Contract turning shops want their CNC lathes to run on after the last shift has gone home. They need a floor-standing, six-axis machine tending arm that takes tube blanks from a table, loads them into the chuck and brings the turned parts out. To keep the spindle waiting as little as possible, it must exchange blank and finished part in one visit to the chuck.

The shops buy through lathe dealers. Their fitters aren't robot specialists, and they must be able to replace a motor or a worn lead on site. The arm works in coolant mist and swarf. If power or air fails, no joint may drop and no part may fall.

It is a middle-priced product. The maker is a small machine builder that will make 300 a year. Its boring heads end at 100 mm, and that number won't pay for casting dies.

| Need | Target or limit |
|---|---|
| Payload, gripper included | 10 kg, centred up to 150 mm beyond the tool flange and 100 mm off its axis |
| Reach, column axis to wrist centre | 1.48 m |
| Turn about the column | at least 300° |
| Turn of the tool | at least 300° each way, with air and signals connected |
| Speed | 150°/s on the three main axes, 225°/s at the wrist |
| Repeatability at the flange | ±0.1 mm |
| Mass with gripper | at most 225 kg, for a 250 kg hoist |
| Floor space, unplugged | 650 × 650 mm |
| Supply | 380 V three-phase, 4 kW; air at 5 bar |
| Protection | IP54 |
| Tool flange | ISO 9409-1-50-4-M6 |
| Blank | polypropylene tube, 28 mm outside, 20 mm bore, 140 mm long |

## Design

**What 10 kg at full stretch asks**

I put the shoulder axis 185 mm ahead of the column axis and make the upper arm 555 mm long. The wrist centre lies 738 mm along the forearm, which is offset by 66 mm. Stretched out, that is 185 + 555 + √(738² + 66²) = 1,481 mm.

The flange is 105 mm past the wrist centre and the load 150 mm past that. The payload alone then asks 98.1 N × 1.55 m = 152 N m of the shoulder (J2). With the links I estimate 460 N m, and 175 N m at the elbow (J3). At the wrist, the load's lever is √(255² + 100²) = 274 mm, so J4 and J5 each hold 27 N m. J6 holds 98.1 × 0.1 = 10 N m.

**A one-sided arm with its motor at the elbow**

A forked upper arm would need a second bearing in line with each reducer. The reducers already contain bearings that carry a tilting moment, so one arm on one side is enough. The price is twist: about 43 kg hangs 130 mm beside the arm's middle, which makes 55 N m. The upper arm is therefore a closed box, open only at a hatch over each end.

The elbow's motor and reducer could sit at the shoulder and pull a rod. That would take 10.2 kg off the elbow and save 10.2 × 9.81 × 0.555 = 56 N m. J2's drive has 150 N m to spare, so the rod and its bearings don't earn their place. Neither does a balancer.

**Reducers for the three main axes**

A plain planetary gear with 3 arcminutes of play would let the flange move 1,401 × 0.00087 = 1.2 mm. I take bought two-stage cycloidal units of 120 to 1, which turn at 3,000 / 120 = 25 rpm, or 150°/s.

- **J2** has a 2 kW motor and gives 610 N m rated, 1,600 peak. The reducer is rated 784 N m at 15 rpm, so 784 × (15/25)^0.3 = 673 N m at 25 rpm, and 1,960 N m in acceleration.
- **J1** uses the same set. It lifts nothing; the stretched arm has about 70 kg m², so 610 / 70 = 8.7 rad/s² brings it to speed in 0.3 s.
- **J3** has a 1 kW motor with 305 N m rated and 900 peak. Its reducer allows 353 N m at speed and 1,029 in acceleration.

Six M12 on a 100 mm circle hold each main carrier by friction: 6 × 69 kN × 0.12 × 0.05 m = 2,480 N m. One dowel in a radial slot clocks it.

**A forearm that turns round its own leads**

The wrist motors' leads must cross J4. I lead them inside the forearm, away from swarf and the lathe door, so J4's reducer and shaft are hollow. A 400 W motor drives them through a belt, 24 to 38 teeth, then 50 to 1. That gives 227°/s. The axis is rated at 39 N m against the 27 needed, well within the motor's 1.27 × 38/24 × 50 = 101 N m. The reducer's bearings take a tilting moment of 550 N m, or 1,100 in an emergency stop. I estimate 400 N m with J2 and J3 accelerating together, and up to 770 at J3's peak, which is above the normal rating and so must be left to emergency stops, by a torque limit in J3's drive.

An acetal sleeve with a 24 mm bore keeps the leads off the fast shaft. A lead's 15 mm coupling passes beside the other 6 mm lead. The grippers' air tubes and switch leads run outside, in a hose on a bent rod, with a bight behind the wrist that pays out as J4 turns.

**Keeping the flange close to the wrist**

A J6 motor mounted on the wrist head would push the flange out by its 97 mm. J5 would then hold 98.1 × √(352² + 100²) / 1,000 = 36 N m, more than its 34 N m reducer is rated for. Both 200 W motors therefore lie across the fork. J5 is driven by a belt and a strain wave reducer of 80 to 1. J6's belt turns a shaft on the J5 axis, then a pair of mitre gears and a 50 to 1 reducer rated 16 N m. The controller must cancel the coupling between J5 and J6.

**Lines across the turning joints**

J1's motor stands on the column axis, so the harness can't pass through the middle. It rolls instead in a trough round the reducer, in a bight 186 mm high.

At J6 a rotary union would need four air ways and contacts for two switches. An open loop of about 600 mm does the same for the price of two clips. One turn round the 64 mm housing takes π × (64 + 13) = 242 mm of it.

**Castings, and seats wider than the boring head**

At 300 a year, sand castings suit the links. Base and turntable are ductile iron, because no joint lifts them. The castings beyond the shoulder are aluminium A356. Sheet pieces are laser-cut, and shafts and rings are turned.

The carriers and main motors have pilots of 110 to 144 mm. In the turntable these seats centre the pinions, so they are jig-ground. The three reducer case seats and J3's carrier recess are milled 0.09 mm over size instead. J3's pinion backlash takes up that play. Some edges of the large castings can't be reached by a cutter and are filed by hand.

**Two grippers, and what happens when supply fails**

Two parallel grippers stand at 45° to the flange. Half a turn of J6 exchanges the finished part for the blank. Each grips with 130 N at 5 bar.

Without air, a check valve keeps the pressure in and a spring keeps 40 N. Even with 20 N on each pad, 2 × 0.15 × 20 = 6 N holds the tube's 0.4 N. Every motor has a spring-applied brake, which a stop or a broken wire closes. J1 to J3 also have steel stop pins in polyurethane sleeves.

**Order of building, and reaching the leads**

The J1 and J2 reducers go on the turntable, then the base is bolted on from below. Motors with their pinions slide into mesh, and the upper arm follows. Elbow and wrist are built on the bench. The forearm joins the elbow by eight screws reached from outside. Motors unplug at round connectors, the wrist's behind two small fairings, and its leads are drawn through J4 without opening a joint.

A motor takes its brake out with it, and a loaded joint would then drop on the fitter. A lock pin would fit in one pose only, and a dead motor can leave its joint in any other. So the grippers are emptied and the joint is brought to rest first, with a sling that is to come with the arm (neither it nor a stop against its sliding is in the model yet):

- **J2:** the forearm is too long to hang clear of the floor, so J3 first turns it straight up, or as near to that as it can. The hoist holds the upper arm by the sling, 400 mm from J2. With 43 kg past the elbow and 8 kg of upper arm, it bears (43 × 555 + 8 × 280) / 400 = 65 kg. At J2's forward limit the forearm comes no higher than level, with its weight 175 / (43 × 9.81) = 0.415 m past the elbow, and the sling bears (43 × (278 + 415) + 8 × 140) / 200 = 155 kg.
- **J3:** the upper arm is stood upright, which puts the elbow 1,077 mm above the floor, and the sling lets the forearm down onto its stop.
- **J4 to J6:** the forearm is level and the gripper hangs straight down, where its weight turns none of them.

A second person holds that joint's brake open from the cabinet until nothing moves, and only then are the motor's screws undone. If the brake won't open, the sling stays tight on that joint's link while the motor comes out.

**Check against the brief**

- **Payload:** met on holding torque at every axis. Reducer ratings, including tilting moments, are to be confirmed with the suppliers.
- **Reach:** met, 1,481 mm.
- **Column turn:** met, 340°.
- **Tool turn:** J6 has 360° each way. The loop is to be tested, above all with J5 bent beyond 100°. It stands about 170 mm out from the wrist, which the cell must allow for.
- **Speed:** met by gearing: 150°/s on J1 to J3; 227, 225 and 360°/s at the wrist.
- **Repeatability:** not shown. At J2 alone, 0.1 mm is 0.1 / 1,401 rad, or 0.25 arcminutes. The suppliers must give the lost motion of all six drives, to be added up at the flange and then tested.
- **Mass:** met on an estimate of 177 kg. The castings may bring it nearer 200, which still meets the limit; to be weighed.
- **Floor space:** met, 490 × 550 mm at the base, over the connectors. The turning shoulder reaches further out above it.
- **Supply:** air met. The 380 V feeds a separate cabinet with a transformer and six 220 V drives, which isn't part of this design. The motors add up to 5.8 kW, so 4 kW relies on their not all working at full rating together. The cycle's power must be added up and the drives limited to suit; to be tested.
- **IP54:** to be tested. It is meant for links, motors, plugs and connector box. The harness trough and the motor well stay wet and drain to the floor.
- **Flange:** met, with four M6 on a 50 mm circle, a 31.5 mm recess and a 6 mm dowel.
- **Blank:** met; the pads are cut to 28 mm, so another diameter needs other pads. The turned part's diameter isn't given, and the shops must be asked for it.
- **One visit to the chuck:** met by the second gripper.
- **Power or air failure:** brakes and grip are provided; to be tested.
- **Lead and motor change on site:** access met for the motors and the wrist's leads. While a motor and its brake are out, the sling is to hold the joint, or it rests on its stop or hangs at rest. The main harness has no coupling between connector box and elbow, so a worn trunk means threading a new one. Both jobs are to be tested with a dealer's fitter.
- **Price:** not costed.

One more limit: with the gripper's plate in the plane of J5's swing, it meets the fork at about 110°, short of J5's own 130°, so the controller must stop J5 before that.

design.py (build123d, millimetres) builds the pieces and their assembly, and ends with product, the parts list, where each made piece names the folder of its shop programs. Its other words: bodies: what moves as one, the first standing still; joins: how the copies of a body hold; joints: a tree, each at 0 in the pose drawn; couples: gears, screws, belts and cables; cables: drawn only; order: each copy with the way it comes from, and how far; show: about six seconds of the product at work; stands: false if it is held, hung or bolted down; mounted: what a wall, door or bench holds; in_place: wound, tied or threaded where it sits; yearly: how many are made in a year; spec: the ratings, loads, sizes and flows of such a product; drives: what moves each axis; tools: tool points with their payload. Part 1 of 5:

FILE: design.py
"""Six-axis machine tending arm, 10 kg, 1.48 m reach, with a double gripper."""
import functools
import math
from bisect import bisect
from itertools import accumulate
from typing import NamedTuple

from build123d import *


UP, DOWN = (Align.CENTER, Align.CENTER, Align.MIN), (Align.CENTER, Align.CENTER, Align.MAX)
CUT = Mode.SUBTRACT
SIDE = Plane.XZ  # side outlines are drawn in x and z; its normal points to the near side
FLIP = Rot(180, 0, 0)
NEAR, FAR, BACK, AHEAD = Rot(90, 0, 0), Rot(-90, 0, 0), Plane.YZ.location, Plane.YZ.location * FLIP  # turn +z to -y, +y, +x, -x
DRAFT, STOCK = 2, 3  # castings: draft in degrees, machining stock
PITCH = {3: 0.5, 4: 0.7, 5: 0.8, 6: 1, 8: 1.25, 10: 1.5, 12: 1.75, 16: 2}
CLEAR = {3: 3.4, 4: 4.5, 5: 5.5, 6: 6.6, 8: 9, 10: 11, 12: 13.5, 16: 18}
HEAD = {3: 5.5, 4: 7, 5: 8.5, 6: 10, 8: 13, 10: 16, 12: 18, 16: 24}
G18, G18_PITCH = 9.728, 0.907  # G1/8 pipe thread
BREAK = 0.3  # on cut edges that a hand meets
SLIP = 0.03  # what an h7 spigot is smaller than its H7 bore
WIDE_PLAY = 0.09  # a milled seat that is too wide for the boring head is this much larger; the J3 pinion's backlash takes that up
WASHER = {6: (6.4, 12, 1.6), 8: (8.4, 16, 1.6)}
ZERO_D = 5  # each axis is at its zero when a pin of this size, or at J5 a gauge with two, enters a hole or notch in both of its links
TIGHT, GRIP = 0.01, 0.02  # what a k5 shaft is larger than its bearing, and an N7 seat smaller
END_GAP, END_TAP = 0.3, {4: 10, 5: 13, 6: 19}  # a shaft ends short of its hub, so that the end screw clamps; depth of that screw's thread


class Holes(NamedTuple):
    """Like holes. Each place lies on the face where the screw bears or enters, with z out of the metal."""
    places: list
    d: float
    depth: float
    kind: str = "clear"  # clear (drilled through), blind, tap, tap through, ream
    seat: tuple = ()  # counterbore or spot face: diameter, height above the place
    pointed: bool = False  # it ends in the drill's cone


class DowelSlot(NamedTuple):
    """Holds a dowel across its width only. Its place lies on the face, with x along the slot and z out of the metal."""
    place: Location
    d: float
    depth: float


class Motor(NamedTuple):
    """AC servo motor with brake and absolute encoder."""
    side: float
    pilot: float
    circle: float
    screw: int
    flange: float
    length: float
    brake: float
    cap: float
    shaft: float
    out: float
    key: tuple  # width, height above the shaft, length
    end_screw: int
    sockets: tuple  # thread of the power and of the encoder socket


class Cycloid(NamedTuple):
    """Two-stage cycloidal reducer; z runs from the carrier's face away from the motor."""
    od: float
    pilot: float
    flange: tuple
    length: float
    circle: float
    screw: int
    carrier: float
    bolt_circle: float
    bolt: int
    bolt_seat: float
    dowel_circle: float
    dowel: int
    module: float
    pin_circle: float
    pin: float
    disc: float  # thickness of each of the two
    cam: float


class Belt(NamedTuple):
    """Round-tooth (HTD) belt with its two pulleys."""
    pitch: float
    width: float
    teeth: int
    driver: int
    driven: int
    span: float
    level: float  # the belt's middle above the motor's flange


def polar(r, angle):
    return r * math.cos(math.radians(angle)), r * math.sin(math.radians(angle))


def ring(face, circle, count, start=0, skip=()):
    return [face * Pos(*polar(circle / 2, start + 360 * k / count)) for k in range(count) if k not in skip]


def spots(face, points):
    return [face * Pos(*p) for p in points]


def grid(x, y):
    return [(x, y), (-x, y), (-x, -y), (x, -y)]


def oblong(w, h, r, x=0, y=0):
    return [(x + a, y + b, r) for a, b in grid(w / 2 - r, h / 2 - r)]


def up(z):
    return Pos(0, 0, z)


# ---- Axes and links
FLOOR_T, DISC_Z = 20, 260  # floor plate's thickness; underside of the turntable
J2_OUT, J2_UP = 185, 262  # J2 ahead of J1, and above the turntable's underside
UPPER_ARM, OFFSET, FOREARM, WRIST = 555, 66, 738, 105  # J2 to J3, J3 to J4, J3 to J5, J5 to the flange
LEAN, RISE, ROLL, BEND, TWIST = 50, 30.5, 12, 12, -12
J2_RANGE, J3_RANGE, OVERRUN = (-150, 90), (-72, 150), 3  # from the upright upper arm, with the forearm square to it; the stops lie that far beyond

ON_BASE, ON_TABLE = up(FLOOR_T), up(DISC_Z)
J2 = Pos(-J2_OUT, 0, J2_UP)
ON_ARM = ON_TABLE * J2 * Rot(0, LEAN - 90, 0)
ON_ELBOW = Pos((ON_ARM * Pos(UPPER_ARM, 0, 0)).position) * Rot(0, RISE, 0)
ON_FOREARM = ON_ELBOW * up(OFFSET) * Rot(-ROLL, 0, 0)
ON_FORK = ON_FOREARM * Pos(-FOREARM, 0, 0)
ON_HEAD = ON_FORK * Rot(0, BEND, 0)
ON_TOOL = ON_HEAD * Pos(-WRIST, 0, 0) * Rot(-TWIST, 0, 0) * AHEAD

# ---- Bought drives
MAIN_MOTOR = Motor(130, 110, 145, 8, 12, 170, 42, 30, 22, 50, (6, 2.5, 22), 6, (35, 18))  # 2 kW
ELBOW_MOTOR = Motor(80, 70, 90, 5, 9, 190, 42, 32, 19, 38, (6, 2.5, 20), 5, (23, 18))  # 1 kW
ROLL_MOTOR = Motor(60, 50, 70, 4, 7, 122, 30, 20, 14, 27, (5, 2, 12), 5, (18, 0))  # 400 W
WRIST_MOTOR = Motor(60, 50, 70, 4, 7, 97, 28, 18, 10, 12, (3, 1.2, 6), 4, (0, 0))  # 200 W, short shaft, flying leads
PILOT_H, SOCKET_H = 3, 10
MAIN_GEAR = Cycloid(189, 160, (30, 52), 74, 175, 8, 144, 100, 12, 61, 120, 10, 1, pin_circle=146, pin=6, disc=14, cam=32)  # compact series, RV-80N class
ELBOW_GEAR = Cycloid(159, 135, (26, 45), 65, 147, 6, 120, 82, 10, 54, 99, 8, 0.8, pin_circle=122, pin=5, disc=11, cam=26)  # compact series, RV-42N class
BOLT_SPREAD, DOWEL_L = 12.5, 24  # a carrier's bolts hold the drive's peak torque by friction; its pilot centres it, and one dowel clocks it and takes a crash
DOWEL_FLOAT = 1  # a clocking dowel stands in a slot that points at what centres the piece, with this much room each way
PINION_TEETH, CRANK_TEETH, PINS, CRANKS, CASE_SCREWS = 18, 54, 40, 3, 16
GEAR_RATIO = PINS * CRANK_TEETH // PINION_TEETH  # 120 to 1 at the case
GEAR_FACE, BACKLASH, RECESS = (3, 13), 0.1, 3  # crank gears along z; depth of the carrier's pilot recess
DISCS_FROM, DISCS_GAP, DISCS_ROOM, THROW = 27, 0.5, 1.5, 1.2  # cycloid discs: where the first begins along z, their gap, their room to the carrier; eccentricity in modules
MAIN_NECK, ELBOW_NECK = 90, 125  # motor flange to carrier face
PINION_BORE, PINION_HUB, PINION_FACE, PINION_SHANK, PINION_NECK = 28, 6, 14, 20, 12  # depth of the bore, wall round it, length of the teeth, shank, hob's run-out
ROLL_BELT, BEND_BELT, TWIST_BELT = Belt(5, 15, 60, 24, 38, 71.6, 20), Belt(3, 9, 104, 30, 30, 111, 10.3), Belt(3, 9, 148, 30, 30, 177, 10.3)
HTD = {3: (0.38, 1.15, 0.8, 1), 5: (0.57, 2.06, 1.17, 1.5)}  # pitch line to land, tooth height, back, pulley flange
ROLL_RATIO, BEND_RATIO, TWIST_RATIO = 50, 80, 50
CORD, GROOVE, LIP, SEAL_PRESS = 2, (1.5, 2.7), 0.7, 0.2  # O-rings, depth and width of their grooves; how far a shaft spreads a seal's lip, and a bore presses its rim
STOP_PIN, STOP_SEAT, BUFFER_D, BUFFER_H = (20.04, 19.94), (20, 28), 30, 20  # short, tough pins that bend before they break: pressed end, free end; their reamed seats; the sleeve on each
BARB = (0.4, 2.5)  # height and length, on acetal
GROMMET_BORES, GATHER = (11, 16), 70  # a grommet grips each line in a bore of its own, between these heights above its panel; that far off, the lines are a bundle again
TRUNK_BORES, TRUNK_BUNDLE = {"power trunk": -9.5, "signal trunk": 10.5, "air": 1}, {"power trunk": (-4.5, 0), "signal trunk": (5.5, 0), "air": (1.2, 6.6)}  # their places in a grommet and in a clip
WRIST_LEAD, WRIST_BORES, LEAD_GUARD = 6, (4, -4), 10  # the leads of J5 and J6; their places in their grommet; the slit guard round each, behind the elbow


def carrier_places(gear, face):
    return [face * Pos(*polar(gear.bolt_circle / 2, 60 + 120 * k + side)) for k in range(CRANKS) for side in (-BOLT_SPREAD, BOLT_SPREAD)]


def carrier_slot(gear, face):
    return DowelSlot(face * Rot(0, 0, 180 / CRANKS) * Pos(gear.dowel_circle / 2, 0), gear.dowel, DOWEL_L / 2 + 1)


def hole_and_slot(places, d, depth):
    """Takes a pair of dowels: the first centres the piece in a reamed hole, the second clocks it in a slot."""
    first, second = places
    return Holes([first], d, depth, "ream"), DowelSlot(Plane(second.position, second.position - first.position, Plane(second).z_dir).location, d, depth)


def slot_plan(slot):
    return [(side * DOWEL_FLOAT, 0, (slot.d + SLIP) / 2) for side in (-1, 1)]


def crank_places(gear):
    return ring(Location(), gear.module * (PINION_TEETH + CRANK_TEETH), CRANKS)


def disc_levels(gear):
    """The middles of the two discs along z."""
    return [DISCS_FROM + gear.disc / 2 + k * (gear.disc + DISCS_GAP) for k in range(2)]


def motor_places(motor, face):
    return ring(face, motor.circle, 4, 45)


# ---- Floor plate and base (origin on J1, at the underside)
FLOOR_D, FLOOR_HOLE, FEET, FOOT_T = 490, 300, grid(150, 150), 22
FOOT_SEAT, HOLLOW = 20, 25  # the flange is hollow at this angle to each side of an axis
ANCHOR_R, ANCHOR_SINK = 223, 34  # the anchors stand in four of those hollows, each beside a foot and open from above; they are countersunk, as a spanner has no room
EYE_R, EYE_ANGLES, EYE_BOLT = 224, (165, 15, 270), (10, 17, 25, 45)  # the robot is lifted by three eye bolts, its arm folded over the last; thread, its length, bore and outside of the ring
BASE_H, BASE_R, BASE_TOP_R, BASE_WALL = DISC_Z - FLOOR_T - 3, 184, 172, 8
BASE_FLANGE = [c for k in range(4) for c in ((*polar(0.1, 90 * k), 200), (*polar(250, 90 * k + HOLLOW), -45), (*polar(204, 90 * k + 45), 36), (*polar(250, 90 * k + 90 - HOLLOW), -45))]
GUSSET = ((164, 0), (216, 0), (216, FOOT_T + 4), (171, 225), (164, 225))  # along the radius, height
GUSSET_T, GUSSET_OFF = 12, 27
BASE_SEAT = DISC_Z + RECESS - MAIN_GEAR.flange[1] - FLOOR_T  # J1 case
CUP_R, CUP_DEPTH, CUP_FLOOR, PEDESTAL_WALL, DECK, BASE_MOUTH = 103, 27, 9, 7, (13, 23), 164  # the cup stands on a pedestal, with the harness's trough round it
BOX_W, BOX_Y, BOX_H, BOX_WALL, BOX_FLOOR = 210, 272, 150, 8, 12  # connector box, on the far side
BOX_MOUTH, BOX_HATCH, HATCH_Y = (170, 104), (164, 52), 228
PANEL, PANEL_T, LID, LID_T = (196, 132), 4, (190, 78), 3
PANEL_FACE, LID_FACE = Pos(0, BOX_Y, 75) * FAR, Pos(0, HATCH_Y, BOX_H)
PANEL_SCREWS, LID_SCREWS = [*grid(91, 59), (0, 59), (0, -59)], grid(89, 32)
BULKHEAD = (178, 186)  # shuts the box off from the trough
ENTRY_FACE, ENTRY, ENTRY_CUT, ENTRY_SCREWS, ENTRY_PITCH = Pos(0, BULKHEAD[1] + 2, 70) * FAR, (147, 58, 17), (112, 46), grid(65, 16), 21  # split cable entry frame, size 24B
ENTRY_LINES = {"J1 power": (8, -1, -0.5), "J2 power": (8, 0, -0.5), "power trunk": (11, 1, -0.5), "J1 encoder": (6, -2, 0.5), "J2 encoder": (6, -1, 0.5), "signal trunk": (9, 0, 0.5),
               "air": (6, 2, 0.5)}  # diameter, column and row of its insert
DOG_ANGLE, DOG_R, STOP_R, POST_H = -3, 152, 157, 205
RACE_R, RACE_LIP, RACE_FLOOR = 135.5, 5, (POST_H - STOCK - 6, POST_H - STOCK)  # the dog runs in a race of its own, whose lip keeps the harness out
POST = Rot(0, 0, DOG_ANGLE) * Pos(0, STOP_R, 0)  # J1 stop, opposite the dog
POST_BULGE, POST_BOSS, J1_ZERO = oblong(72, 30, 8, 0, 11), oblong(44, 40, 10, 0, 3), POST * Pos(24, 13.5, 0)
LOOP_R, LOOP_ANGLE, LOOP_TURN, LOOP_HOLE = 118, 45, -110, (34, 64, 12)  # the harness rolls at this radius; angles of its clip on the deck and of its bight; its way into the turntable
LOOP_D, LOOP_CLIP, CLIP_ARM, CLIP_FOOT = 27, -22, 10, 2  # the spring guard round it; angle of its clip under the turntable; a clip's screw beside its eye, its foot
LOOP_ARM = LOOP_D / 2 + CLIP_ARM
BASE_ANCHORS = Holes(spots(up(FOOT_SEAT), FEET), CLEAR[16], FOOT_SEAT, seat=(32, 8))
BASE_PINS = ring(FLIP, 360, 2)  # the floor plate's dowels
BASE_DOWEL, BASE_SLOT = hole_and_slot(BASE_PINS, 8, 12)
BASE_CASE = Holes(ring(up(BASE_SEAT - CUP_DEPTH - CUP_FLOOR) * FLIP, MAIN_GEAR.circle, CASE_SCREWS), CLEAR[8], CUP_DEPTH + CUP_FLOOR, seat=(15, 5))
BASE_PLUGS = Holes([Rot(0, 0, 180 / CASE_SCREWS) * Pos(175.5, 0, BASE_SEAT - CUP_DEPTH + 4.5) * BACK], G18, 10, "tap")  # J1's grease drains here, through a spoke across the trough
BASE_SPOKE = Holes(BASE_PLUGS.places, 8.5, 97, "blind")
BASE_DRAINS = Holes(ring(up(DECK[1]), 240, 4, 20), 9, DECK[1] - DECK[0])
BASE_STOP = Holes([POST * up(POST_H)], *STOP_SEAT, "ream")
BASE_ZERO = Holes([J1_ZERO * up(BASE_H)], ZERO_D, 10, "ream")
BASE_CLIP = Holes([Rot(0, 0, LOOP_ANGLE) * Pos(LOOP_R, 0, DECK[1])], 5, DECK[1] - DECK[0], "tap through")
BASE_ENTRY = Holes(spots(ENTRY_FACE, ENTRY_SCREWS), 5, ENTRY_FACE.position.Y - BULKHEAD[0], "tap through")
BASE_EARTH = Holes([Pos(66, 216, BOX_FLOOR)], 5, BOX_FLOOR, "tap through")
BASE_PANEL = Holes(spots(PANEL_FACE, PANEL_SCREWS), 5, 11, "tap")
BASE_LID = Holes(spots(LID_FACE, LID_SCREWS), 4, 10, "tap")
FLOOR_TAPS = Holes(spots(up(FLOOR_T), FEET), 16, FLOOR_T, "tap through")
FLOOR_ANCHORS = Holes(spots(up(FLOOR_T), grid(*polar(ANCHOR_R, HOLLOW))), CLEAR[16], FLOOR_T)
FLOOR_DOWELS = Holes([up(FLOOR_T) * p * FLIP for p in BASE_PINS], BASE_DOWEL.d, FLOOR_T + 1, "ream")
FLOOR_EYES = Holes([Rot(0, 0, a) * Pos(EYE_R, 0, FLOOR_T) for a in EYE_ANGLES], EYE_BOLT[0], FLOOR_T, "tap through")  # the first keeps its eye bolt
CONNECTORS, CONNECTOR_SIZES, CONNECTOR = [(0, -26), (-30, 26)], [(112, 130), (65, 83)], (43, 35, 32, 5, 29)  # sizes 24B and 10B: lengths of cut-out and screw pattern; their widths, flange, height
POWER_PINS = [(4, 14.7 * k - 36.75, y) for k in range(3) for y in (-9, 0, 9)] + [(2.5, 7.35 * k + 3.7, y) for k in range(4) for y in (-8, 0, 8)]  # 40 A and 16 A modules: diameter, place
SIGNAL_PINS = [(1.6, 6 * k - 18, 4.6 * n - 11.5) for k in range(7) for n in range(6)]
INSERT = 11  # how far its insert stands into the box
INLET_AT, INLET_D, INLET_THREAD, EARTH_AT = (70, 26), 12, 22, (44, 26)
TAG = (8.5, 1.7, 20, 4.8)  # ring terminal: palm's width and thickness, length, tube
SERRATED = (5.3, 10, 0.6, 12)  # the washer under each earth tag: bore, outside, thickness, teeth
PANEL_TAPS = Holes([Pos(x + a, y + b, PANEL_T) for (x, y), (_, span) in zip(CONNECTORS, CONNECTOR_SIZES) for a, b in grid(span / 2, CONNECTOR[2] / 2)], 4, PANEL_T, "tap through")
PANEL_EARTH = Holes([Pos(*EARTH_AT, PANEL_T)], 5, PANEL_T, "tap through")
BOARD, BOARD_SCREWS, STANDOFF = (78, 46, 1.6), grid(35, 19), (4.2, 8)  # brake and battery board, under the lid
BOARD_AT, PACK_AT = Pos(-40, 0, LID_T - STANDOFF[1]) * FLIP, Pos(42, 0, 0) * FLIP
BOARD_INLET, BOARD_INPUTS, BOARD_CELLS, BOARD_BACKUP, BOARD_BRAKES = (-22, 14), (-5, 15), (22, 15), (8, 15), [(9 * k - 22.5, -15) for k in range(6)]  # its sockets
PACK, PACK_SCREWS, CELL = (57, 33, 12), [(-33, 0), (33, 0)], (14.3, 50.3)
LID_STANDOFFS = Holes([p * up(-STANDOFF[1]) * FLIP for p in spots(BOARD_AT, BOARD_SCREWS)], STANDOFF[0], LID_T)
LID_TAPS = Holes([up(LID_T) * Pos(p.position) for p in spots(PACK_AT, PACK_SCREWS)], 3, LID_T, "tap through")

# ---- Turntable (origin on J1, at the underside). Outlines run anticlockwise round circles (x, z, radius; negative if hollow)
DISC_R, DISC_RIM, DISC_SKIRT, DISC_CROWN = 185, (8, 22), 176, ((130, 34), (70, 66))  # radius; rim from, to; radius under it; its dished top (radius, height)
BOSS_R = 103
TABLE_FAR, TABLE_WALL, TABLE_FLOOR = 85, 9, 13  # far face, walls
CHEEK = [(-110, 27, 24), (98, 27, 24), (-171, 33, 250), (-J2_OUT, J2_UP, BOSS_R), (-226, 90, -70)]
CHEEK_FACE = Plane((-J2_OUT, -84, J2_UP), z_dir=(-0.04, -1, 0.165))
TAIL = [(-40, 29, 24), (128, 29, 24), (90, 130, 125), (209, 172, 20), (100, 306, -120), (-45, 212, 22)]
TAIL_FACE = Plane((0, -92, 212), z_dir=(0.03, -1, 0.06))
WELL = [(-16, 0, 78), (85, 0, 72)]
WELL_WALL = (-50, -30)  # x where its front wall ends on the near side, clear of the cheek, and on the far side
J1_MOTOR_Z, J2_MOTOR_Y = RECESS + MAIN_NECK, -42
J2_GEAR_Y, J2_RECESS, J2_SHROUD = J2_MOTOR_Y + MAIN_NECK, 86, (191, 8)  # the counterbore shrouds the reducer's flange
MOTOR_WALL, GEAR_WALL, GEAR_HOLE = 20, 29, 30  # grease chamber between motor and reducer
RIM_LUG = [(150, 12, 4), (212, 12, 4), (212, 26, 4), (150, 34, 4)]
LEDGE, LEDGE_OUT, LEDGE_SLOPE = oblong(56, 16, 4, -110, 64), (100, 137), Plane((-110, -137, 64), z_dir=(0.85, -1, 0))  # on the cheek, under the J2 motor
DOG_AT, DOG_SCREWS, DOG_SEAT = Rot(0, 0, DOG_ANGLE) * Pos(0, -DOG_R, 0), [(-15, 0), (15, 0)], 25
DOG, DOG_SUNK = (50, 18, 15, 16, 35), 3  # length, width, flange, tooth's length, depth; it sits in a pocket, which takes the blow
DOG_PLAN, DOG_FLAT = [(side * (DOG[0] - DOG[1]) / 2, 0, DOG[1] / 2) for side in (-1, 1)], oblong(58, 38, 10, 0, -7)
DOG_TAPS = Holes(spots(Location(), DOG_SCREWS), 10, DOG[2], "tap through")
ZERO_AT, ZERO_BLOCK, ZERO_NOTCH, ZERO_SCREWS = Pos(-J2_OUT, 65, J2_UP + BOSS_R - 5), (44, 20, 12), (5, 3), [(-15, 0), (15, 0)]  # J2's zero mark
ZERO_PLAY = 0.3  # what the block is narrower than its groove
LUG_FLANK, J2_STOP_R = 66, 133  # the upper arm's two lugs meet a pin each with their flanks
LUG_LEAD = OVERRUN + math.degrees(math.asin((LUG_FLANK + BUFFER_D / 2) / J2_STOP_R))
J2_STOPS = [J2 * Pos(x, TABLE_FAR, z) * FAR for x, z in (polar(J2_STOP_R, 90 - J2_RANGE[0] + LUG_LEAD), polar(J2_STOP_R, 90 - J2_RANGE[1] - LUG_LEAD))]
J1_GEAR, J2_GEAR = up(RECESS) * FLIP, J2 * Pos(0, J2_GEAR_Y, 0) * FAR * Rot(0, 0, 90)
J1_MOTOR, J2_MOTOR = J1_GEAR * up(-MAIN_NECK), J2_GEAR * up(-MAIN_NECK)
TABLE_CARRIERS = [Holes(carrier_places(MAIN_GEAR, at), MAIN_GEAR.bolt, 22, "tap") for at in (J1_GEAR, J2_GEAR)]
TABLE_SLOTS = [carrier_slot(MAIN_GEAR, at) for at in (J1_GEAR, J2_GEAR)]
TABLE_MOTORS = [Holes(motor_places(MAIN_MOTOR, at * FLIP), 8, 15, "tap") for at in (J1_MOTOR, J2_MOTOR)]
TABLE_RIM = Holes([Pos(*polar(167, a), 28) for a in (-124, -112, -78, -68, -58, 48, 115)], 6.6, 28)
TABLE_DOG = Holes(spots(DOG_AT * up(DOG_SEAT), DOG_SCREWS), CLEAR[10], DOG_SEAT)
TABLE_LUG = Holes([Pos(202, y, DISC_RIM[0]) * FLIP for y in (-39, -3)], CLEAR[6], 25)
TABLE_PIN = Holes([J1_ZERO * FLIP], ZERO_D, 26, "ream")
TABLE_TAIL = Holes([Pos(176, y, 190) for y in (-42, -12, 12, 42)], 6, 14, "tap through")
TABLE_CHEEK = Holes([Pos(x, -108, 172) * NEAR for x in (-48, -26)], 6, 16, "tap through")
TABLE_EYE = Holes([Pos(-J2_OUT + 10, -14, J2_UP + BOSS_R)], 8, 14, "tap through")
TABLE_ZERO = Holes(spots(ZERO_AT, ZERO_SCREWS), 4, 7, "tap")
ZERO_HOLES = Holes(spots(up(7), ZERO_SCREWS), CLEAR[4], 7, seat=(8, 6))
TABLE_STOP = Holes(J2_STOPS, *STOP_SEAT, "ream")
TABLE_CLIP = Holes([Rot(0, 0, LOOP_CLIP) * Pos(LOOP_R - LOOP_ARM, 0, 0) * FLIP], CLEAR[5], TABLE_FLOOR)  # its screw is reached through the well
TABLE_FILL = Holes([Pos(-79, 0, 68)], G18, 12, "tap through")  # J1's grease goes in here, through the well
TABLE_PORT = Holes([J2 * Rot(0, -25, 0) * Pos(-BOSS_R, 0, 0) * AHEAD], G18, 10, "tap")  # J2's goes in here, past the pinion, and out at the upper arm
TABLE_SPOKE = Holes(TABLE_PORT.places, 8, 53, "blind")
TABLE_WAYS = [(40, Pos(108, TABLE_FAR - 2, 95) * FAR), (32, Pos(-158, -66, 84) * AHEAD)]  # cored, for the harness
WALL_GROMMET = TABLE_WAYS[0][1] * up(-TABLE_WALL) * Rot(0, 0, 35)

# ---- Upper arm (origin on J2, x towards J3, z outward from the seats of both reducer cases)
ARM_Y = J2_GEAR_Y + MAIN_GEAR.flange[1]
ARM_AT = ON_ARM * Pos(0, ARM_Y, 0) * FAR
ARM_WEB, ARM_HUB, ARM_RIM, ARM_WALL, ARM_FLOOR = 8, 35, 68, 7, 18
ARM_PLATE = [(0, 0, 101), (190, -270, -196), (UPPER_ARM - 135, -268, -197), (UPPER_ARM, 0, 86), (UPPER_ARM - 135, 268, -197), (190, 270, -196)]
ARM_CHANNEL = [(0, 0, 72), (300, 0, 71), (UPPER_ARM, 0, 61), (300, 0, 71)]
ARM_SPINE = [(112, -34, 10), (190, -122, -100), (392, -120, -100), (454, -28, 10), (454, 28, 10), (392, 120, -100), (190, 122, -100), (112, 34, 10)]
ARM_GATE = 99  # the flat where the gate is cut off
SPINE_H = 17
ARM_HATCHES = ((0, 124), (UPPER_ARM, 109))  # the arm is a closed box, but within these radii of J2 and J3
ARM_CLIP_X, ARM_CLIP_Z = (108, UPPER_ARM - 93), 38
ARM_LUGS = [oblong(32, 28, 5, 115, side * (LUG_FLANK - 14)) for side in (-1, 1)]
ARM_NOTCH, ARM_NOTCH_Z = [(96, 0, ZERO_D / 2), (111, 0, ZERO_D / 2)], -4  # faces the zero block's notch when the arm stands upright
J3_ZERO_R, ARM_EAR_Z = 93, 28
ARM_EAR, ARM_ZERO = [(UPPER_ARM + 76, 0, 14), (UPPER_ARM + J3_ZERO_R, 0, 9)], Holes([Pos(UPPER_ARM + J3_ZERO_R, 0, ARM_WEB) * FLIP], ZERO_D, ARM_EAR_Z - ARM_WEB + 1, "ream")
J3_STOP_R, J3_STOP_ANGLE, J3_LUGS, LUG_R, LUG_H = 97, 117, ((-64, -46), (39, 23)), 11, 33  # the elbow's pin meets a lug just past each end, before the wrist can reach the turntable; a lug's ends, in degrees from the arm
ARM_STOPS = [[(UPPER_ARM - x, y, LUG_R) for x, y in (polar(J3_STOP_R, a) for a in lug)] for lug in J3_LUGS]
ARM_COVER_T, ARM_COVERS = 2, [[(0, 0, 72), (130, -61, 10), (130, 61, 10)], [(440, -55, 10), (UPPER_ARM, 0, 61), (440, 55, 10)]]  # over the hatches
ARM_COVER_SCREWS = [[(-62, 0), (20, -62), (130, -60), (130, 60), (20, 62)], [(440, -54), (545, -52), (UPPER_ARM + 51, 0), (545, 52), (440, 54)]]
ARM_WAYS, ARM_WAY_D = [(40, 0), (UPPER_ARM - 25, 0)], 40  # harness grommets
ARM_HUBS = ((MAIN_GEAR, 0, (2, 14), 27), (ELBOW_GEAR, UPPER_ARM, (6, 10), 25))  # reducer, x, screws left out under the walls, depth of the cup
ARM_CASES = [Holes(ring(Pos(x, 0, ARM_HUB - 2), g.circle, CASE_SCREWS, skip=skip), CLEAR[g.screw], ARM_HUB - 2, seat=(WASHER[g.screw][1] + 0.6, 6)) for g, x, skip, _ in ARM_HUBS]
ARM_PLUGS = Holes(spots(up(ARM_RIM), [(-15, -30), (UPPER_ARM + 16, 0)]), G18, 10, "tap")  # grease outlets of J2 and J3, which stand through the covers
ARM_OUTLETS = Holes(ARM_PLUGS.places, 8, 47, "blind")
CLIP_D = 20
ARM_CLIPS = Holes([Pos(x, -CLIP_D / 2 - CLIP_ARM, ARM_CLIP_Z) for x in ARM_CLIP_X], 5, 10, "tap")
EARTH_BOSS = Pos(104, 30, 0)  # the upper arm carries no motor, so it has an earth screw of its own, on a bare spot face
ARM_EARTH = Holes([EARTH_BOSS * up(ARM_CLIP_Z)], 5, 15, "tap", (20, STOCK + 1))
ARM_COVER = Holes(spots(up(ARM_RIM), sum(ARM_COVER_SCREWS, [])), 4, 10, "tap")
ARM_BLANK = Holes([Pos(280, 72.5, 22) * FAR], 8, 12, "tap through")  # for a cable clamp; a screw blanks it

# ---- Elbow (origin on J3, x backwards along the forearm)
ELBOW_GEAR_Y = ARM_Y - ELBOW_GEAR.flange[1]
ELBOW_FAR, ELBOW_NEAR, ELBOW_FRONT, ELBOW_BACK, ELBOW_TOP = ELBOW_GEAR_Y + RECESS, -66, -108, 74, 184
J3_GEAR = Pos(0, ELBOW_GEAR_Y, 0) * FAR
J3_MOTOR = J3_GEAR * up(-ELBOW_NECK)
ELBOW_SIDE = [(0, 0, 66), (56, -6, 14), (56, 91, 14), (-66, 91, 14), (-72, 26, 14)]
HOOD = [(-116, 2, 130, -64, 64, 2), (-100, 2, 130, -64, 64, 2), (-86, 2, 140, -64, 64, 2.2), (-70, 2, 164, -64.5, 64.5, 2.9), (-48, 2, 192, -65, 65, 4)]  # x, z from, to, y from, to, fullness
HOOD_END, HOOD_STEP, BACK_WALL, ELBOW_CAST = -53, -85, 13, 65.5  # the far side is cast flush with the hood
TOP_LUGS = [(oblong(15, 40, 4, -60, ELBOW_TOP - 16), 32), (oblong(BACK_WALL + 2, 24, 4, ELBOW_BACK - BACK_WALL / 2 + 1, ELBOW_TOP - 8), 46)]  # carry the valve bracket
CASE_FACE = Pos(ELBOW_BACK, 0, 0) * BACK  # belt case, drawn in y and z
BELT_CASE = [(0, -10, 32), (40, 2, 18), (40, 164, 16), (0, 151, 32), (-40, 164, 16), (-52, 84, 32), (-134, 40, -40), (-98, -14, 16)]
CASE_DEPTH, CASE_WALL, CASE_SEAT = 72, 4, 46
CASE_SLOPE = Plane((0, 115, CASE_DEPTH), z_dir=(0, 30, 68))
CASE_SCREWS_AT = [(-101, -15), (-3, -32), (47, 0), (48, 90), (-73, 90)]
ROLL_SEAT, ROLL_FLANGE, ROLL_BODY, ROLL_OUT, ROLL_IN = -89, (115, 9, 102, 12), (90, 27.5), (76, 21, 57, 12), (50, 33.5, 43, 6)  # hollow cycloidal unit
ROLL_MAIN, ROLL_MAINS, ROLL_SEAL, ROLL_HOLLOW = (68, 82, 10), (-23, 1), (85, 5), 38  # its two main bearings, back to back, and where each begins; its seal; its hollow input shaft
J4_GEAR = Pos(ROLL_SEAT, 0, OFFSET) * AHEAD
J4_MOTOR = CASE_FACE * Pos(0, OFFSET + ROLL_BELT.span, 0) * Rot(0, 0, 180)
ROLL_WINDOW, ROLL_PLUG_WAY = oblong(65, 65, 5.5), oblong(24, 21, 5.5, 31)
ROLL_SLOTS, PLATE_T, SLOT = grid(38.5, 20), 4, 4  # the motor plates' screws, thickness and travel
ROLL_PLATE, ROLL_BEARING, ROLL_BALL, PULLEY_HUB, PULLEY_NOSE = oblong(88, 70, 4), (35, 47, 7), 3.2, 46, 38
WAVE, ROLL_FLOAT = (39.2, 46.6, 0.6, 2.2), 1  # the J4 shaft's rear bearing slides in its seat, this far off the floor, under a wave washer: bore, outside, strip, height as fitted (3.9 when free)
ROLL_WAY, ROLL_CAP, CAP_CIRCLE, CAP_SCREWS = (40, 22), (40, 68, 3), 57, 3  # the shaft's way through the back wall; the cap that the washer bears on
ROLL_BEARING_SEAT, SET_SCREW_Z = WAVE[3] + ROLL_BEARING[2] + ROLL_FLOAT, 8.5  # the seat's depth; the pulley's set screw, behind the back wall
PLATE_TAPS = Holes(motor_places(ROLL_MOTOR, up(PLATE_T)), 4, PLATE_T, "tap through")
PULLEY_TAP = Holes([Pos(PULLEY_HUB / 2, 0, SET_SCREW_Z - ROLL_BELT.level) * BACK], 4, 7, "tap")
CLAMP_D, CLAMP_Z, CLAMP_SLIT, CLAMP_SEAT = 54, (10, 21), 1.5, 6  # the hollow pulley's slit collar
CLAMP_AT = Pos(22, 0, sum(CLAMP_Z) / 2) * FAR
CLAMP_TAP = Holes([CLAMP_AT * up(-CLAMP_SLIT / 2)], 4, 14, "tap through")
ELBOW_CARRIER, ELBOW_DOWEL_SLOT = Holes(carrier_places(ELBOW_GEAR, J3_GEAR), ELBOW_GEAR.bolt, 23.5, "tap"), carrier_slot(ELBOW_GEAR, J3_GEAR)
ELBOW_CORE_Y = 25
ELBOW_FILL = Holes([up(-ELBOW_SIDE[0][2]) * FLIP], G18, 16, "tap through")  # J3's grease goes in here, past the pinion, and out at the upper arm
ELBOW_ZERO = Holes([Pos(0, ELBOW_FAR, J3_ZERO_R) * FAR], ZERO_D, 8, "ream")
ELBOW_MOTOR_TAPS = Holes(motor_places(ELBOW_MOTOR, J3_MOTOR * FLIP), 5, 13, "tap")
ELBOW_ROLL = Holes(ring(J4_GEAR, ROLL_FLANGE[2], ROLL_FLANGE[3]), 4, 9, "tap")
ELBOW_SLOTS = Holes(spots(J4_MOTOR, ROLL_SLOTS), 4, BACK_WALL, "tap through")
ROLL_BACK = CASE_FACE * Pos(0, OFFSET, 0)
ELBOW_CAP = Holes(ring(ROLL_BACK, CAP_CIRCLE, CAP_SCREWS, -90), 4, 11, "tap")
ELBOW_CASE = Holes(spots(CASE_FACE, CASE_SCREWS_AT), 5, BACK_WALL + 4, "tap through")
VALVE_SCREWS = [(-60, -22), (-60, 22), (67.5, -36), (67.5, 36)]
ELBOW_VALVES = Holes(spots(up(ELBOW_TOP), VALVE_SCREWS), 5, 9, "tap")
CASE_HOLES = Holes(spots(up(CASE_SEAT), CASE_SCREWS_AT), CLEAR[5], CASE_SEAT, seat=(10, CASE_DEPTH - CASE_SEAT + 1))
CASE_WAY = Holes([Pos(0, OFFSET, CASE_DEPTH)], 28, CASE_WALL)
CASE_BLANKS = Holes([Pos(-76, z, CASE_DEPTH) for z in (-6, 26, 58)], 4, CASE_WALL, "tap through")  # for a cable clamp; screws blank them
CASE_VENT = Holes([Pos(*BELT_CASE[-1][:2], CASE_DEPTH / 2) * Rot(0, 0, -97) * Pos(15, 14) * Rot(0, -DRAFT, 0) * BACK], G18, CASE_WALL + 1, "tap through")
SLEEVE_BUSH, BUSH_BOSS, BUSH_RELIEF = (28, 32, 20), 44, 3  # carries the cable sleeve's rear end in the belt cover
BUSH_AT = CASE_WAY.places[0] * up(-CASE_WALL - BUSH_RELIEF - SLEEVE_BUSH[2])
J3_STOP = Pos(polar(J3_STOP_R, J3_STOP_ANGLE)[0], ELBOW_FAR, polar(J3_STOP_R, J3_STOP_ANGLE)[1]) * FAR
ELBOW_STOP = Holes([J3_STOP], *STOP_SEAT, "ream")
TUBE_D, TUBE_END, TUBE_BORE, TUBE_FLANGE = 37, ROLL_BEARING[0], 31, (ROLL_IN[0], 6, 3)  # J4 shaft; flange diameter, thickness, spigot
TUBE_LENGTH, TUBE_BACK, TUBE_FLAT = 171, ELBOW_BACK - ROLL_SEAT - ROLL_IN[1], 0.5  # the second is where it leaves the back wall
TUBE_SHOULDER = TUBE_BACK - WAVE[3] - ROLL_BEARING[2]
TUBE_AT = J4_GEAR * up(-ROLL_IN[1]) * FLIP
TUBE_HOLES = Holes(ring(up(TUBE_FLANGE[1]), *ROLL_IN[2:]), CLEAR[3], TUBE_FLANGE[1])
SLEEVE_D, SLEEVE_BORE, SLEEVE_SEAT, SLEEVE_JOURNAL, SLEEVE_LENGTH = SLEEVE_BUSH[0], 24, (27, 13), (27.8, 22), 264  # a coupling passes the bore beside the other lead

# ---- Valves, hose stay (on the elbow)
BRACKET, BRACKET_T, GUARD, GUARD_Y = (-116, 92, -48, 48), 4, (-50, 58, 108), -62  # x and y of the top; x and lower edge of the guard
GUARD_NOTCH = (-6, 34, 158)
DECK_Z = ELBOW_TOP + BRACKET_T
DECK_SLOT = oblong(16, 6, 2.5, 10, -44)
TONGUE_X, TONGUE_Y, TONGUE_Z = (-104, -66), (62, 186), 104  # it holds the harness across the upper arm's plane, where the arm never comes: its sides, its web and end, its underside
TONGUE_CLIPS = Holes([Pos(-96, 178, TONGUE_Z + BRACKET_T), Pos(-96, 128, TONGUE_Z + BRACKET_T), Pos(-74, 38, DECK_Z)], 5, BRACKET_T, "tap through")
MANIFOLD, MANIFOLD_AT, MANIFOLD_SCREWS = (64, 62, 26), Pos(-4, 6, DECK_Z), [(-27.5, -25), (27.5, 25)]
VALVE, VALVE_X, GALLERIES, VALVE_BOLTS, VALVE_PORTS = (18, 62, 27), (-14, 14), (-16, 0, 16), [(-5.5, -26), (5.5, 26)], (-9.5, 9.5)
STAY_BLOCK, STAY_AT, STAY_SCREWS = (44, 36, 28), Pos(-94, 0, DECK_Z), [(0, -12), (0, 12)]
STAY_D, STAY_R, STAY_LEGS, STAY_ANGLE, STAY_START = 12, 30, (122, 158, 44), 28, (-80, 0, DECK_Z + 12)
GUIDE, GUIDE_HOLE, GUIDE_UP, HOSE_D = (36, 56, 16), 28, 26, 22
CLIP_SPACER, BUSH = (4.5, 7.5, 12), (HOSE_D, 32, 2)  # the bush's bore and flange
TIE_W, TIE_T, TIES = 4.8, 1.3, (20, 28)  # cable ties: width, thickness, places behind the guide's front
GUIDE_SIDE = [(0, GUIDE_UP, GUIDE[0] / 2), (-7, -7, 5), (7, -7, 5)]
GUIDE_AT = Pos(STAY_START[0] - STAY_LEGS[0] - polar(STAY_LEGS[1], STAY_ANGLE)[0] - STAY_LEGS[2], 0, STAY_START[2] + polar(STAY_LEGS[1], STAY_ANGLE)[1]) * BACK
BRACKET_TAPS = Holes(spots(MANIFOLD_AT, MANIFOLD_SCREWS), 4, BRACKET_T, "tap through")
MANIFOLD_HOLES = Holes(spots(up(MANIFOLD[2]), MANIFOLD_SCREWS), CLEAR[4], MANIFOLD[2])
MANIFOLD_TAPS = Holes([Pos(x + a, b, MANIFOLD[2]) for x in VALVE_X for a, b in VALVE_BOLTS], 3, 10, "tap")
MANIFOLD_FEEDS = Holes([Pos(x, y, MANIFOLD[2]) for x in VALVE_X for y in GALLERIES], 4, MANIFOLD[2] / 2, "blind")
MANIFOLD_PORTS = Holes([Pos(MANIFOLD[0] / 2, y, MANIFOLD[2] / 2) * BACK for y in GALLERIES], G18, 8, "tap")
MANIFOLD_GALLERIES = Holes(MANIFOLD_PORTS.places, 6, 51, "blind")
MANIFOLD_SPARE = Holes([Pos(0, -MANIFOLD[1] / 2, MANIFOLD[2] / 2) * NEAR], G18, 9, "tap")  # a second way into the near exhaust gallery, plugged
MANIFOLD_CROSS = Holes(MANIFOLD_SPARE.places, 5, MANIFOLD[1] / 2 + GALLERIES[0], "blind")
STAY_HOLES = Holes(spots(up(STAY_BLOCK[2]), STAY_SCREWS), CLEAR[5], STAY_BLOCK[2])
STAY_SEAT = Holes([Pos(-STAY_BLOCK[0] / 2, 0, STAY_START[2] - DECK_Z) * AHEAD], STAY_D, STAY_START[0] - STAY_AT.position.X + STAY_BLOCK[0] / 2 + 2, "ream")
STAY_TAPS = Holes(spots(up(STAY_BLOCK[2]), [(-12, 0), (8, 0)]), 5, STAY_BLOCK[2] - STAY_SEAT.places[0].position.Z, "tap")
GUIDE_TAP = Holes([Pos(0, -12, GUIDE[2] / 2) * NEAR], 5, 12, "tap")

# ---- Forearm (origin on J4 above J3) and wrist fork (origin at the wrist centre)
RING_X, RING_D, RING_PILOT, SEAM_X = (-110, -122), 127, 80, -512
FOREARM_ROWS = [(-520, -45, 45, -50, 50, 5), (-495, -45, 43, -50, 50, 4.6), (-455, -46, 40, -47, 47, 3.6), (-400, -47, 39, -41, 41, 3), (-310, -49, 40, -41, 41, 2.9),
                (-240, -52, 47, -47, 47, 2.7), (-180, -57, 56, -56, 56, 2.3), (-140, -62, 62, -62, 62, 2.02), (-114, -63, 63, -63, 63, 2)]  # x, z from, to, y from, to, fullness
FOREARM_ROOM = [(-498, -37, 36, -36, 36, 3.4), (-455, -39, 34, -37, 37, 3.2), (-400, -41, 33, -35, 35, 3), (-310, -43, 34, -35, 35, 2.9), (-240, -41, 39, -39, 39, 3),
                (-180, -37.5, 37.5, -40, 40, 3.2), (-146, -37.5, 37.5, -40, 40, 3.2)]  # the core
HALF, FLANGE_T, NOSE_T, NOSE_HOLE = 47, 10, 11, 38  # side faces of forearm and fork
WINDOW, WINDOW_DEPTH = oblong(33, 49, 5.5, SEAM_X + NOSE_T + 16.5), 24  # under each fairing, for the fork's screws and the wrist's plugs
FLUTE, FLUTE_R = [(-137.5, 49), (-250, 58), (-250, 90), (-137.5, 90)], 5.5  # on top and below, for the flange's screws
SEAM, RING_T = Pos(SEAM_X, 0, 0), RING_X[0] - RING_X[1]
RING_AT, RING_SPIGOT, RING_COLLAR = Pos(RING_X[0], 0, 0) * AHEAD, 4, (86, 3)
FOREARM_RING = [(polar(56, a + s)) for a in range(0, 360, 90) for s in (-17, 17)]
FOREARM_FLANGE = Holes(spots(Pos(RING_X[1] - FLANGE_T, 0, 0) * AHEAD, FOREARM_RING), CLEAR[5], FLANGE_T)
RING_TAPS = Holes(spots(up(RING_T), FOREARM_RING), 5, RING_T, "tap through")
RING_HOLES = Holes(ring(up(RING_T - 1), *ROLL_OUT[2:]), CLEAR[5], RING_T - 1, seat=(10, RING_SPIGOT + 2))

RING_NOTCH, HOOD_NOTCH, HOOD_NOTCH_L = Pos(RING_D / 2, 0, 0), Pos(ELBOW_FRONT, RING_D / 2, OFFSET) * AHEAD, 8  # J4's zero
NOSE_SCREWS, NOSE_DOWELS = grid(29, 13), [(-24, -32), (24, 32)]  # the joint with the fork
NOSE_WAY = [(0, 8, 5), (0, 29, 5)]  # J5's plug passes the middle hole, and its lead is then laid up into this slot
FOREARM_NOSE = Holes(spots(SEAM * Pos(NOSE_T, 0, 0) * BACK, NOSE_SCREWS), CLEAR[6], NOSE_T)
FAIRING = [(SEAM_X + 4.5, -36, 4), (-506, 28, 66), (-440, 19, 6), (SEAM_X + 4.5, 37, 4)]
FAIRING_H, FAIRING_SCREWS = (14, 4), [(-505, -26), (-457, 15)]
WINDOW_LAND, FAIRING_BOSS, FAIRING_STOCK = 5, 8, 3.5  # a cast pad under each fairing carries its seat all round the window and out to the rear screw
FOREARM_SIDES = [Pos(0, -HALF, 0) * NEAR, Pos(0, HALF, 0) * FAR]
FOREARM_FAIRINGS = [Holes(spots(face, [(x, s * z) for x, z in FAIRING_SCREWS]), 3, 7, "tap") for face, s in zip(FOREARM_SIDES, (1, -1))]
FOREARM_PORTS = Holes(spots(FOREARM_SIDES[0], [(-156, 22), (-156, -22)]), 5, 4, "tap")
COUPLING, COUPLINGS = (6, 15, 40), [(-486, 0, 21), (-486, 0, -2)]  # the wrist motors are unplugged through the windows
DECK_COUPLINGS = [(-12, y, DECK_Z + COUPLING[1] / 2) for y in (-38, -54)]  # and their leads through J4 are unplugged here, to be renewed
FOREARM_DOWEL, FOREARM_SLOT = hole_and_slot([p * FLIP for p in spots(SEAM * BACK, NOSE_DOWELS)], 5, 9)
FAIRING_HOLES = Holes(spots(up(2), FAIRING_SCREWS), CLEAR[3], 2, seat=(6.5, 14))
FORK_END = FOREARM + SEAM_X
FORK_SIDE = [(-18, -14, 44), (50, 20, 83), (FORK_END - 9, -37, 9), (FORK_END - 9, 37, 9), (50, -20, 83), (-18, 14, 44)]
FORK_GAP, FORK_BACK, FORK_HOLE = 34, 14, 32
FORK_SLOT = [(-110, -100, 10), (118, -100, 10), (70, 0, -17), (118, 100, 10), (-110, 100, 10)]  # lets the head swing 130 degrees each way
FORK_ROOM = [(76, 0, 12), (112, -42, 8), (FORK_END - FORK_BACK - 6, -34, 6), (FORK_END - FORK_BACK - 6, 34, 6), (112, 42, 8)]  # motor bay
FORK_WINDOW = [(84, -26, 6), (205, -26, 6), (205, 26, 6), (84, 26, 6)]
COVER_H, COVER_WALL, COVER_SEAT, COVER_CREASE = 22, 3.5, 10, 188
COVER_SLOPE = Plane((COVER_CREASE, 0, COVER_H), z_dir=(COVER_H - FAIRING_H[0], 0, FORK_END - COVER_CREASE))
COVER_SCREWS, COVER_BULGE = [(78, -52), (78, 52), (210, -38), (210, 38)], 20  # fork and cover swell round the first two
WRIST_SLOTS = [(-20, -36.5), (-20, 36.5), (4, -36.5), (4, 36.5)]
J5_MOTOR, J6_MOTOR = Pos(BEND_BELT.span, HALF, 0) * FAR, Pos(TWIST_BELT.span, -HALF, 0) * NEAR
BEND_FLANGE, BEND_BODY, BEND_OUT, BEND_FACE = (90, 4, 80, 8), 70, (56, 40, 8), 24  # flat strain wave unit 20
J5_GEAR = FOREARM_SIDES[1]
FORK_COVERS = [Holes(spots(face, COVER_SCREWS), 4, 8, "tap") for face in FOREARM_SIDES]
FORK_SLOTS = [Holes(spots(face, WRIST_SLOTS), 4, 9, "tap through") for face in (J6_MOTOR, J5_MOTOR)]
FORK_BEND = Holes(ring(J5_GEAR, BEND_FLANGE[2], BEND_FLANGE[3]), 4, HALF - FORK_GAP, "tap through")
FORK_FACE = Pos(FORK_END, 0, 0) * BACK
FORK_NOSE = Holes(spots(FORK_FACE, NOSE_SCREWS), 6, FORK_BACK, "tap through")
FORK_DOWELS = Holes(spots(FORK_FACE, NOSE_DOWELS), 5, 7, "ream")
WRIST_PLATE = [(-26, -38, 4), (10, -38, 4), (26, -26, 4), (26, 26, 4), (10, 38, 4), (-26, 38, 4)]
COVER_HOLES = Holes(spots(up(COVER_SEAT), COVER_SCREWS), CLEAR[4], COVER_SEAT, seat=(8, 14))

# ---- Wrist head and flange (origin at the wrist centre)
HEAD_R, HEAD_HALF, NOSE_R, NOSE_X, HEAD_BORE, HEAD_DEEP = 36, 32.5, 32, -52, 30, 18
TRUNNION_D, TRUNNION_END, TRUNNION_IN, TRUNNION_SEAT = 50, 50, 24, 44  # along -y
CROSS_D, CROSS_BEARING, PIVOT_BEARING, PIVOT_SEAL = 10, (10, 19, 5), (50, 65, 7), (48, 62, 5)  # bore, outside, width
OUTER_BEARING, CROSS_SEAL, CROSS_SEAL_Z = (CROSS_D, 26, 8), (12, 22, 7), 34  # this seal shuts the mitre gears' grease off from the belt, and the bearing outside it is greased for life
FORK_KEEPERS = Holes(ring(FOREARM_SIDES[0], PIVOT_BEARING[1] + 10, 3), 4, HALF - FORK_GAP, "tap through")  # washers that keep the bearing in
MITRE_MODULE, MITRE_TEETH, MITRE_BACK, MITRE_FRONT = 1.25, 20, 24, 8.5  # back and front from the apex
CROSS_END, CROSS_COLLAR, CROSS_KEYS, KEY = HALF + WRIST_MOTOR.out, 12.8, (15, 54.5), (3, 1.2, 7)  # keys: width, height above the shaft, length
CROSS_SEATS = (TRUNNION_IN, TRUNNION_END - OUTER_BEARING[2])
CROSS_PLAY, CROSS_FLOAT = 0.02, 0.15  # both outer rings slide in G7 seats; the gear's thrust holds the inner bearing on its floor, and the outer one stands this far off its own
CROSS_TAPS = Holes([up(MITRE_FRONT + END_GAP) * FLIP, up(CROSS_END)], 4, END_TAP[4], "tap")
TWIST_CASE, TWIST_PILOT, TWIST_OUT = (64, 32, 57, 8), (40, 8), (44, 36, 22, 6)  # strain wave unit 17
J6_GEAR = Pos(NOSE_X, 0, 0) * AHEAD
HEAD_BOLTS = ring(NEAR, BEND_OUT[1], BEND_OUT[2], 22.5, skip=(3, 4))
HEAD_THROUGH = Holes([p * up(HEAD_HALF) for p in HEAD_BOLTS], CLEAR[4], HEAD_HALF + BEND_FACE)
HEAD_TWIST = Holes(ring(J6_GEAR, TWIST_CASE[2], TWIST_CASE[3], 22.5), 3, 10, "tap")
HEAD_PORTS = Holes([Pos(HEAD_R, 0, 0) * BACK, up(-HEAD_R) * FLIP], 6, 8, "tap")  # the mitre gears' grease goes in at one and out at the other
HEAD_WAYS = Holes(HEAD_PORTS.places, 4, HEAD_R - HEAD_BORE / 2 + 1, "blind")
BEND_PINS = Holes([J5_GEAR.inverse() * p * FLIP for p in ring(FAR * up(BEND_FACE), BEND_OUT[1], 2, 90)], 5, 9, "ream")  # in the reducer's output
HEAD_SLOT = DowelSlot(J5_GEAR * BEND_PINS.places[0] * FLIP * Rot(0, 0, 90), BEND_PINS.d, 6)  # a dowel in the first takes a bump that would slip the head's screws
J6_ZERO = Pos(0, -27.5, 0)
FORK_ZERO, HEAD_ZERO = (Holes([Pos(0, y, z) * FLIP], ZERO_D, 7, "ream", pointed=True) for y, z in ((-(HALF + FORK_GAP) / 2, -58), (-20, -35)))  # blind, and reached from below with the covers on
TRUNNION_HOLES = Holes(ring(up(TRUNNION_SEAT), BEND_OUT[1], BEND_OUT[2], 22.5, skip=(3, 4)), CLEAR[4], TRUNNION_SEAT - HEAD_HALF, seat=(7.5, TRUNNION_END - TRUNNION_SEAT + 1))
FLANGE_D, FLANGE_CIRCLE, FLANGE_RECESS = 63, 50, (31.5, 8)  # ISO 9409-1-50-4-M6
FLANGE_BACK = WRIST + NOSE_X - TWIST_OUT[1]
FLANGE_TAPS = Holes(ring(Location(), FLANGE_CIRCLE, 4, 45), 6, 12, "tap")
FLANGE_DOWEL = Holes([Pos(0, FLANGE_CIRCLE / 2, 0)], 6, 8, "ream")
FLANGE_SEAT = FLANGE_RECESS[1] + 4.2  # its own screws lie below the recess
FLANGE_SCREWS = Holes(ring(up(-FLANGE_SEAT), TWIST_OUT[2], TWIST_OUT[3]), CLEAR[4], FLANGE_BACK - FLANGE_SEAT, seat=(7.5, 5))
FLANGE_ZERO = Holes([J6_ZERO], ZERO_D, FLANGE_BACK, "ream")
TWIST_PIN_R = 17
TWIST_PINS = Holes(ring(up(TWIST_OUT[1]), 2 * TWIST_PIN_R, 2, 90), 5, 9, "ream")  # in the reducer's output
FLANGE_SLOT = DowelSlot(Pos(0, -TWIST_PIN_R, -FLANGE_BACK) * FLIP * Rot(0, 0, 90), TWIST_PINS.d, 6)  # a dowel in one of them takes a bump that would slip the flange's screws
FLANGE_CLIP = Holes([Rot(0, 0, 200) * Pos(FLANGE_D / 2, 0, -8) * BACK], 5, 5, "tap")  # for a cable clip

# ---- Double gripper (origin on the flange, z outward)
ADAPTER, ADAPTER_SPIGOT, BRANCH_W, BRANCH_T = (56, 224, 12), 4, 50, 13
BRANCH_SIDE, BRANCH_ANGLE, BRANCH_OUT = [(-48, 0), (80, 0), (82, -2), (58, -26), (45, -BRANCH_T), (-48, -BRANCH_T)], 45, 58
BRANCH_AT = Pos(0, BRANCH_OUT, ADAPTER[2] + polar(BRANCH_SIDE[2][0] - BRANCH_SIDE[2][1], BRANCH_ANGLE)[1]) * Rot(-BRANCH_ANGLE, 0, 0) * Rot(0, 0, 90)  # the middle of a gripper's seat; x runs towards the foot
BRANCH_FOOT, ABOUT = [(-14, 92), (14, 92)], Rot(0, 0, 180)
GRIPS = [ABOUT * BRANCH_AT * ABOUT, BRANCH_AT]  # upper and lower gripper
GRIPPER, GRIPPER_SCREWS, JAW, JAW_X = (76, 42, 46), grid(24, 13), (12, 26, 20), 14
STROKE, RESERVE = 8, 1.5  # a jaw opens that far from the workpiece, and closes that much further without one
FINGER_SIDE, FINGER_W = [(26, 48), (40, 48), (40, 108), (30, 126), (20, 126), (20, 73), (26, 73)], 30
BRANCH_ROOT, FINGER_ROOT = 8, 5.5  # inside corners
PAD, WORK_Z, WORK = (9, 30, 40), 106, (28, 20, 140)  # the workpiece is a tube: outside, bore, length
WORK_BACK = 20
JAW_SCREWS, PAD_SCREWS = [(-7, 57), (7, 57)], [(0, WORK_Z - 14), (0, WORK_Z + 14)]
JAW_PINION = 5  # pitch radius of the pinion between the jaws
OPENING, GRIPPER_PORTS = (0, STROKE), [Pos(x, GRIPPER[1] / 2, 16) * FAR for x in (-12, 12)]
ADAPTER_HOLES = Holes([p * up(ADAPTER[2]) for p in (*FLANGE_TAPS.places, J6_ZERO)] + [turn * Pos(*p, ADAPTER[2]) for turn in (ABOUT, Location()) for p in BRANCH_FOOT], CLEAR[6], ADAPTER[2])
ADAPTER_SLOT = DowelSlot(FLANGE_DOWEL.places[0] * FLIP * Rot(0, 0, 90), FLANGE_DOWEL.d, FLANGE_DOWEL.depth)
TOOL_CLIP_D, TOOL_BUNDLE = 13, ((4, 0), (4, 52), (4, 105), (4, 157), (5, 220), (5, 297))  # four air tubes and two leads fill their clip: each one's diameter and angle in it
ADAPTER_CLIP = Holes([Pos(ADAPTER[0] / 2, -56, ADAPTER[2] / 2) * BACK], 5, 12, "tap")  # that clip, on the far edge, holds them along J6, so that they wind either way
BRANCH_HOLES = Holes(spots(up(-BRANCH_T) * FLIP, GRIPPER_SCREWS), CLEAR[5], BRANCH_T)
BRANCH_TAPS = Holes([BRANCH_AT.inverse() * Pos(*p, ADAPTER[2]) * FLIP for p in BRANCH_FOOT], 6, 15, "tap")
FINGER_HOLES = Holes([Pos(FINGER_SIDE[1][0] - 5.5, y, z) * BACK for y, z in JAW_SCREWS], CLEAR[5], 8.5, seat=(9, 6.5))
FINGER_TAPS = Holes([Pos(FINGER_SIDE[4][0], y, z) * AHEAD for y, z in PAD_SCREWS], 4, 7, "tap")
PAD_HOLES = Holes([p * up(4.5) for p in FINGER_TAPS.places], CLEAR[4], 4.5, seat=(7.5, 5.5))
FOOT_PINS, GRIPPER_PINS, JAW_PINS = [(-18, 102), (18, 102)], [(-30, 0), (30, 0)], (52, 62)  # two dowels at each joint from the plate to the fingers
FOOT_HOLES, FOOT_SLOTS = zip(*(hole_and_slot([turn * Pos(*p) * FLIP for p in FOOT_PINS], 5, ADAPTER[2] + 1) for turn in (ABOUT, Location())))
BRANCH_FOOT_PINS = Holes([BRANCH_AT.inverse() * Pos(*p, ADAPTER[2]) * FLIP for p in FOOT_PINS], 5, 22, "ream")
BRANCH_PINS = Holes(spots(Location(), GRIPPER_PINS), 5, 8, "ream", pointed=True)
GRIPPER_DOWEL, GRIPPER_SLOT = hole_and_slot(spots(FLIP, GRIPPER_PINS), BRANCH_PINS.d, 8)
FINGER_PINS = Holes([Pos(FINGER_SIDE[0][0], 0, z) * AHEAD for z in JAW_PINS], 3, 5, "ream", pointed=True)

# ---- Shapes that several pieces use
def outline(rounds, inset=0.0):
    """A closed line that runs anticlockwise round circles (x, y, radius), like a belt; a negative radius is a hollow corner."""
    rounds = [(x, y, r - inset) for x, y, r in rounds]
    ways = [math.atan2(b[1] - a[1], b[0] - a[0]) - math.acos((a[2] - b[2]) / math.dist(a[:2], b[:2])) for a, b in zip(rounds, rounds[1:] + rounds[:1])]
    on = lambda c, way: (c[0] + c[2] * math.cos(way), c[1] + c[2] * math.sin(way), 0)
    edges = []
    for k, c in enumerate(rounds):
        come, go = ways[k - 1], ways[k]
        turn = (go - come) % math.tau if c[2] > 0 else -((come - go) % math.tau)
        edges += [Edge.make_three_point_arc(on(c, come), on(c, come + turn / 2), on(c, go)), Edge.make_line(on(c, go), on(rounds[(k + 1) % len(rounds)], go))]
    return Wire(edges)


def prism(rounds, low, high, plane=Plane.XY, inset=0.0):
    return plane * Solid.extrude(Face(outline(rounds, inset)).moved(up(low)), (0, 0, high - low))


def slab(rounds, low, high, parting=0.0, edges=(0, 0), plane=Plane.XY, inset=0.0):
    """The outline from low to high, with draft from the parting and a radius on the lower and the upper edge."""
    solid = Solid.make_loft([outline(rounds, inset + abs(z - parting) * math.tan(math.radians(DRAFT))).moved(up(z)) for z in sorted({low, min(max(parting, low), high), high})], True)
    for end, radius in zip((0, -1), edges):
        if radius:
            solid = solid.fillet(radius, solid.edges().group_by(Axis.Z)[end])
    return plane * solid


def sliced(solid, plane, radius):
    """What lies behind the plane, with the cut edge rounded."""
    solid = solid.split(plane, Keep.BOTTOM)
    return solid.fillet(radius, [e for e in solid.edges() if all(abs(plane.to_local_coords(e @ t).Z) < 1e-3 for t in (0, 0.5, 1))])


def blended(a, b, radius):
    """Two solids as one, with a fillet where they meet."""
    both = (a + b).solid()
    return both.fillet(radius, [e for e in both.edges() if all(s.shell().distance_to(e @ 0.5) < 1e-3 for s in (a, b))])
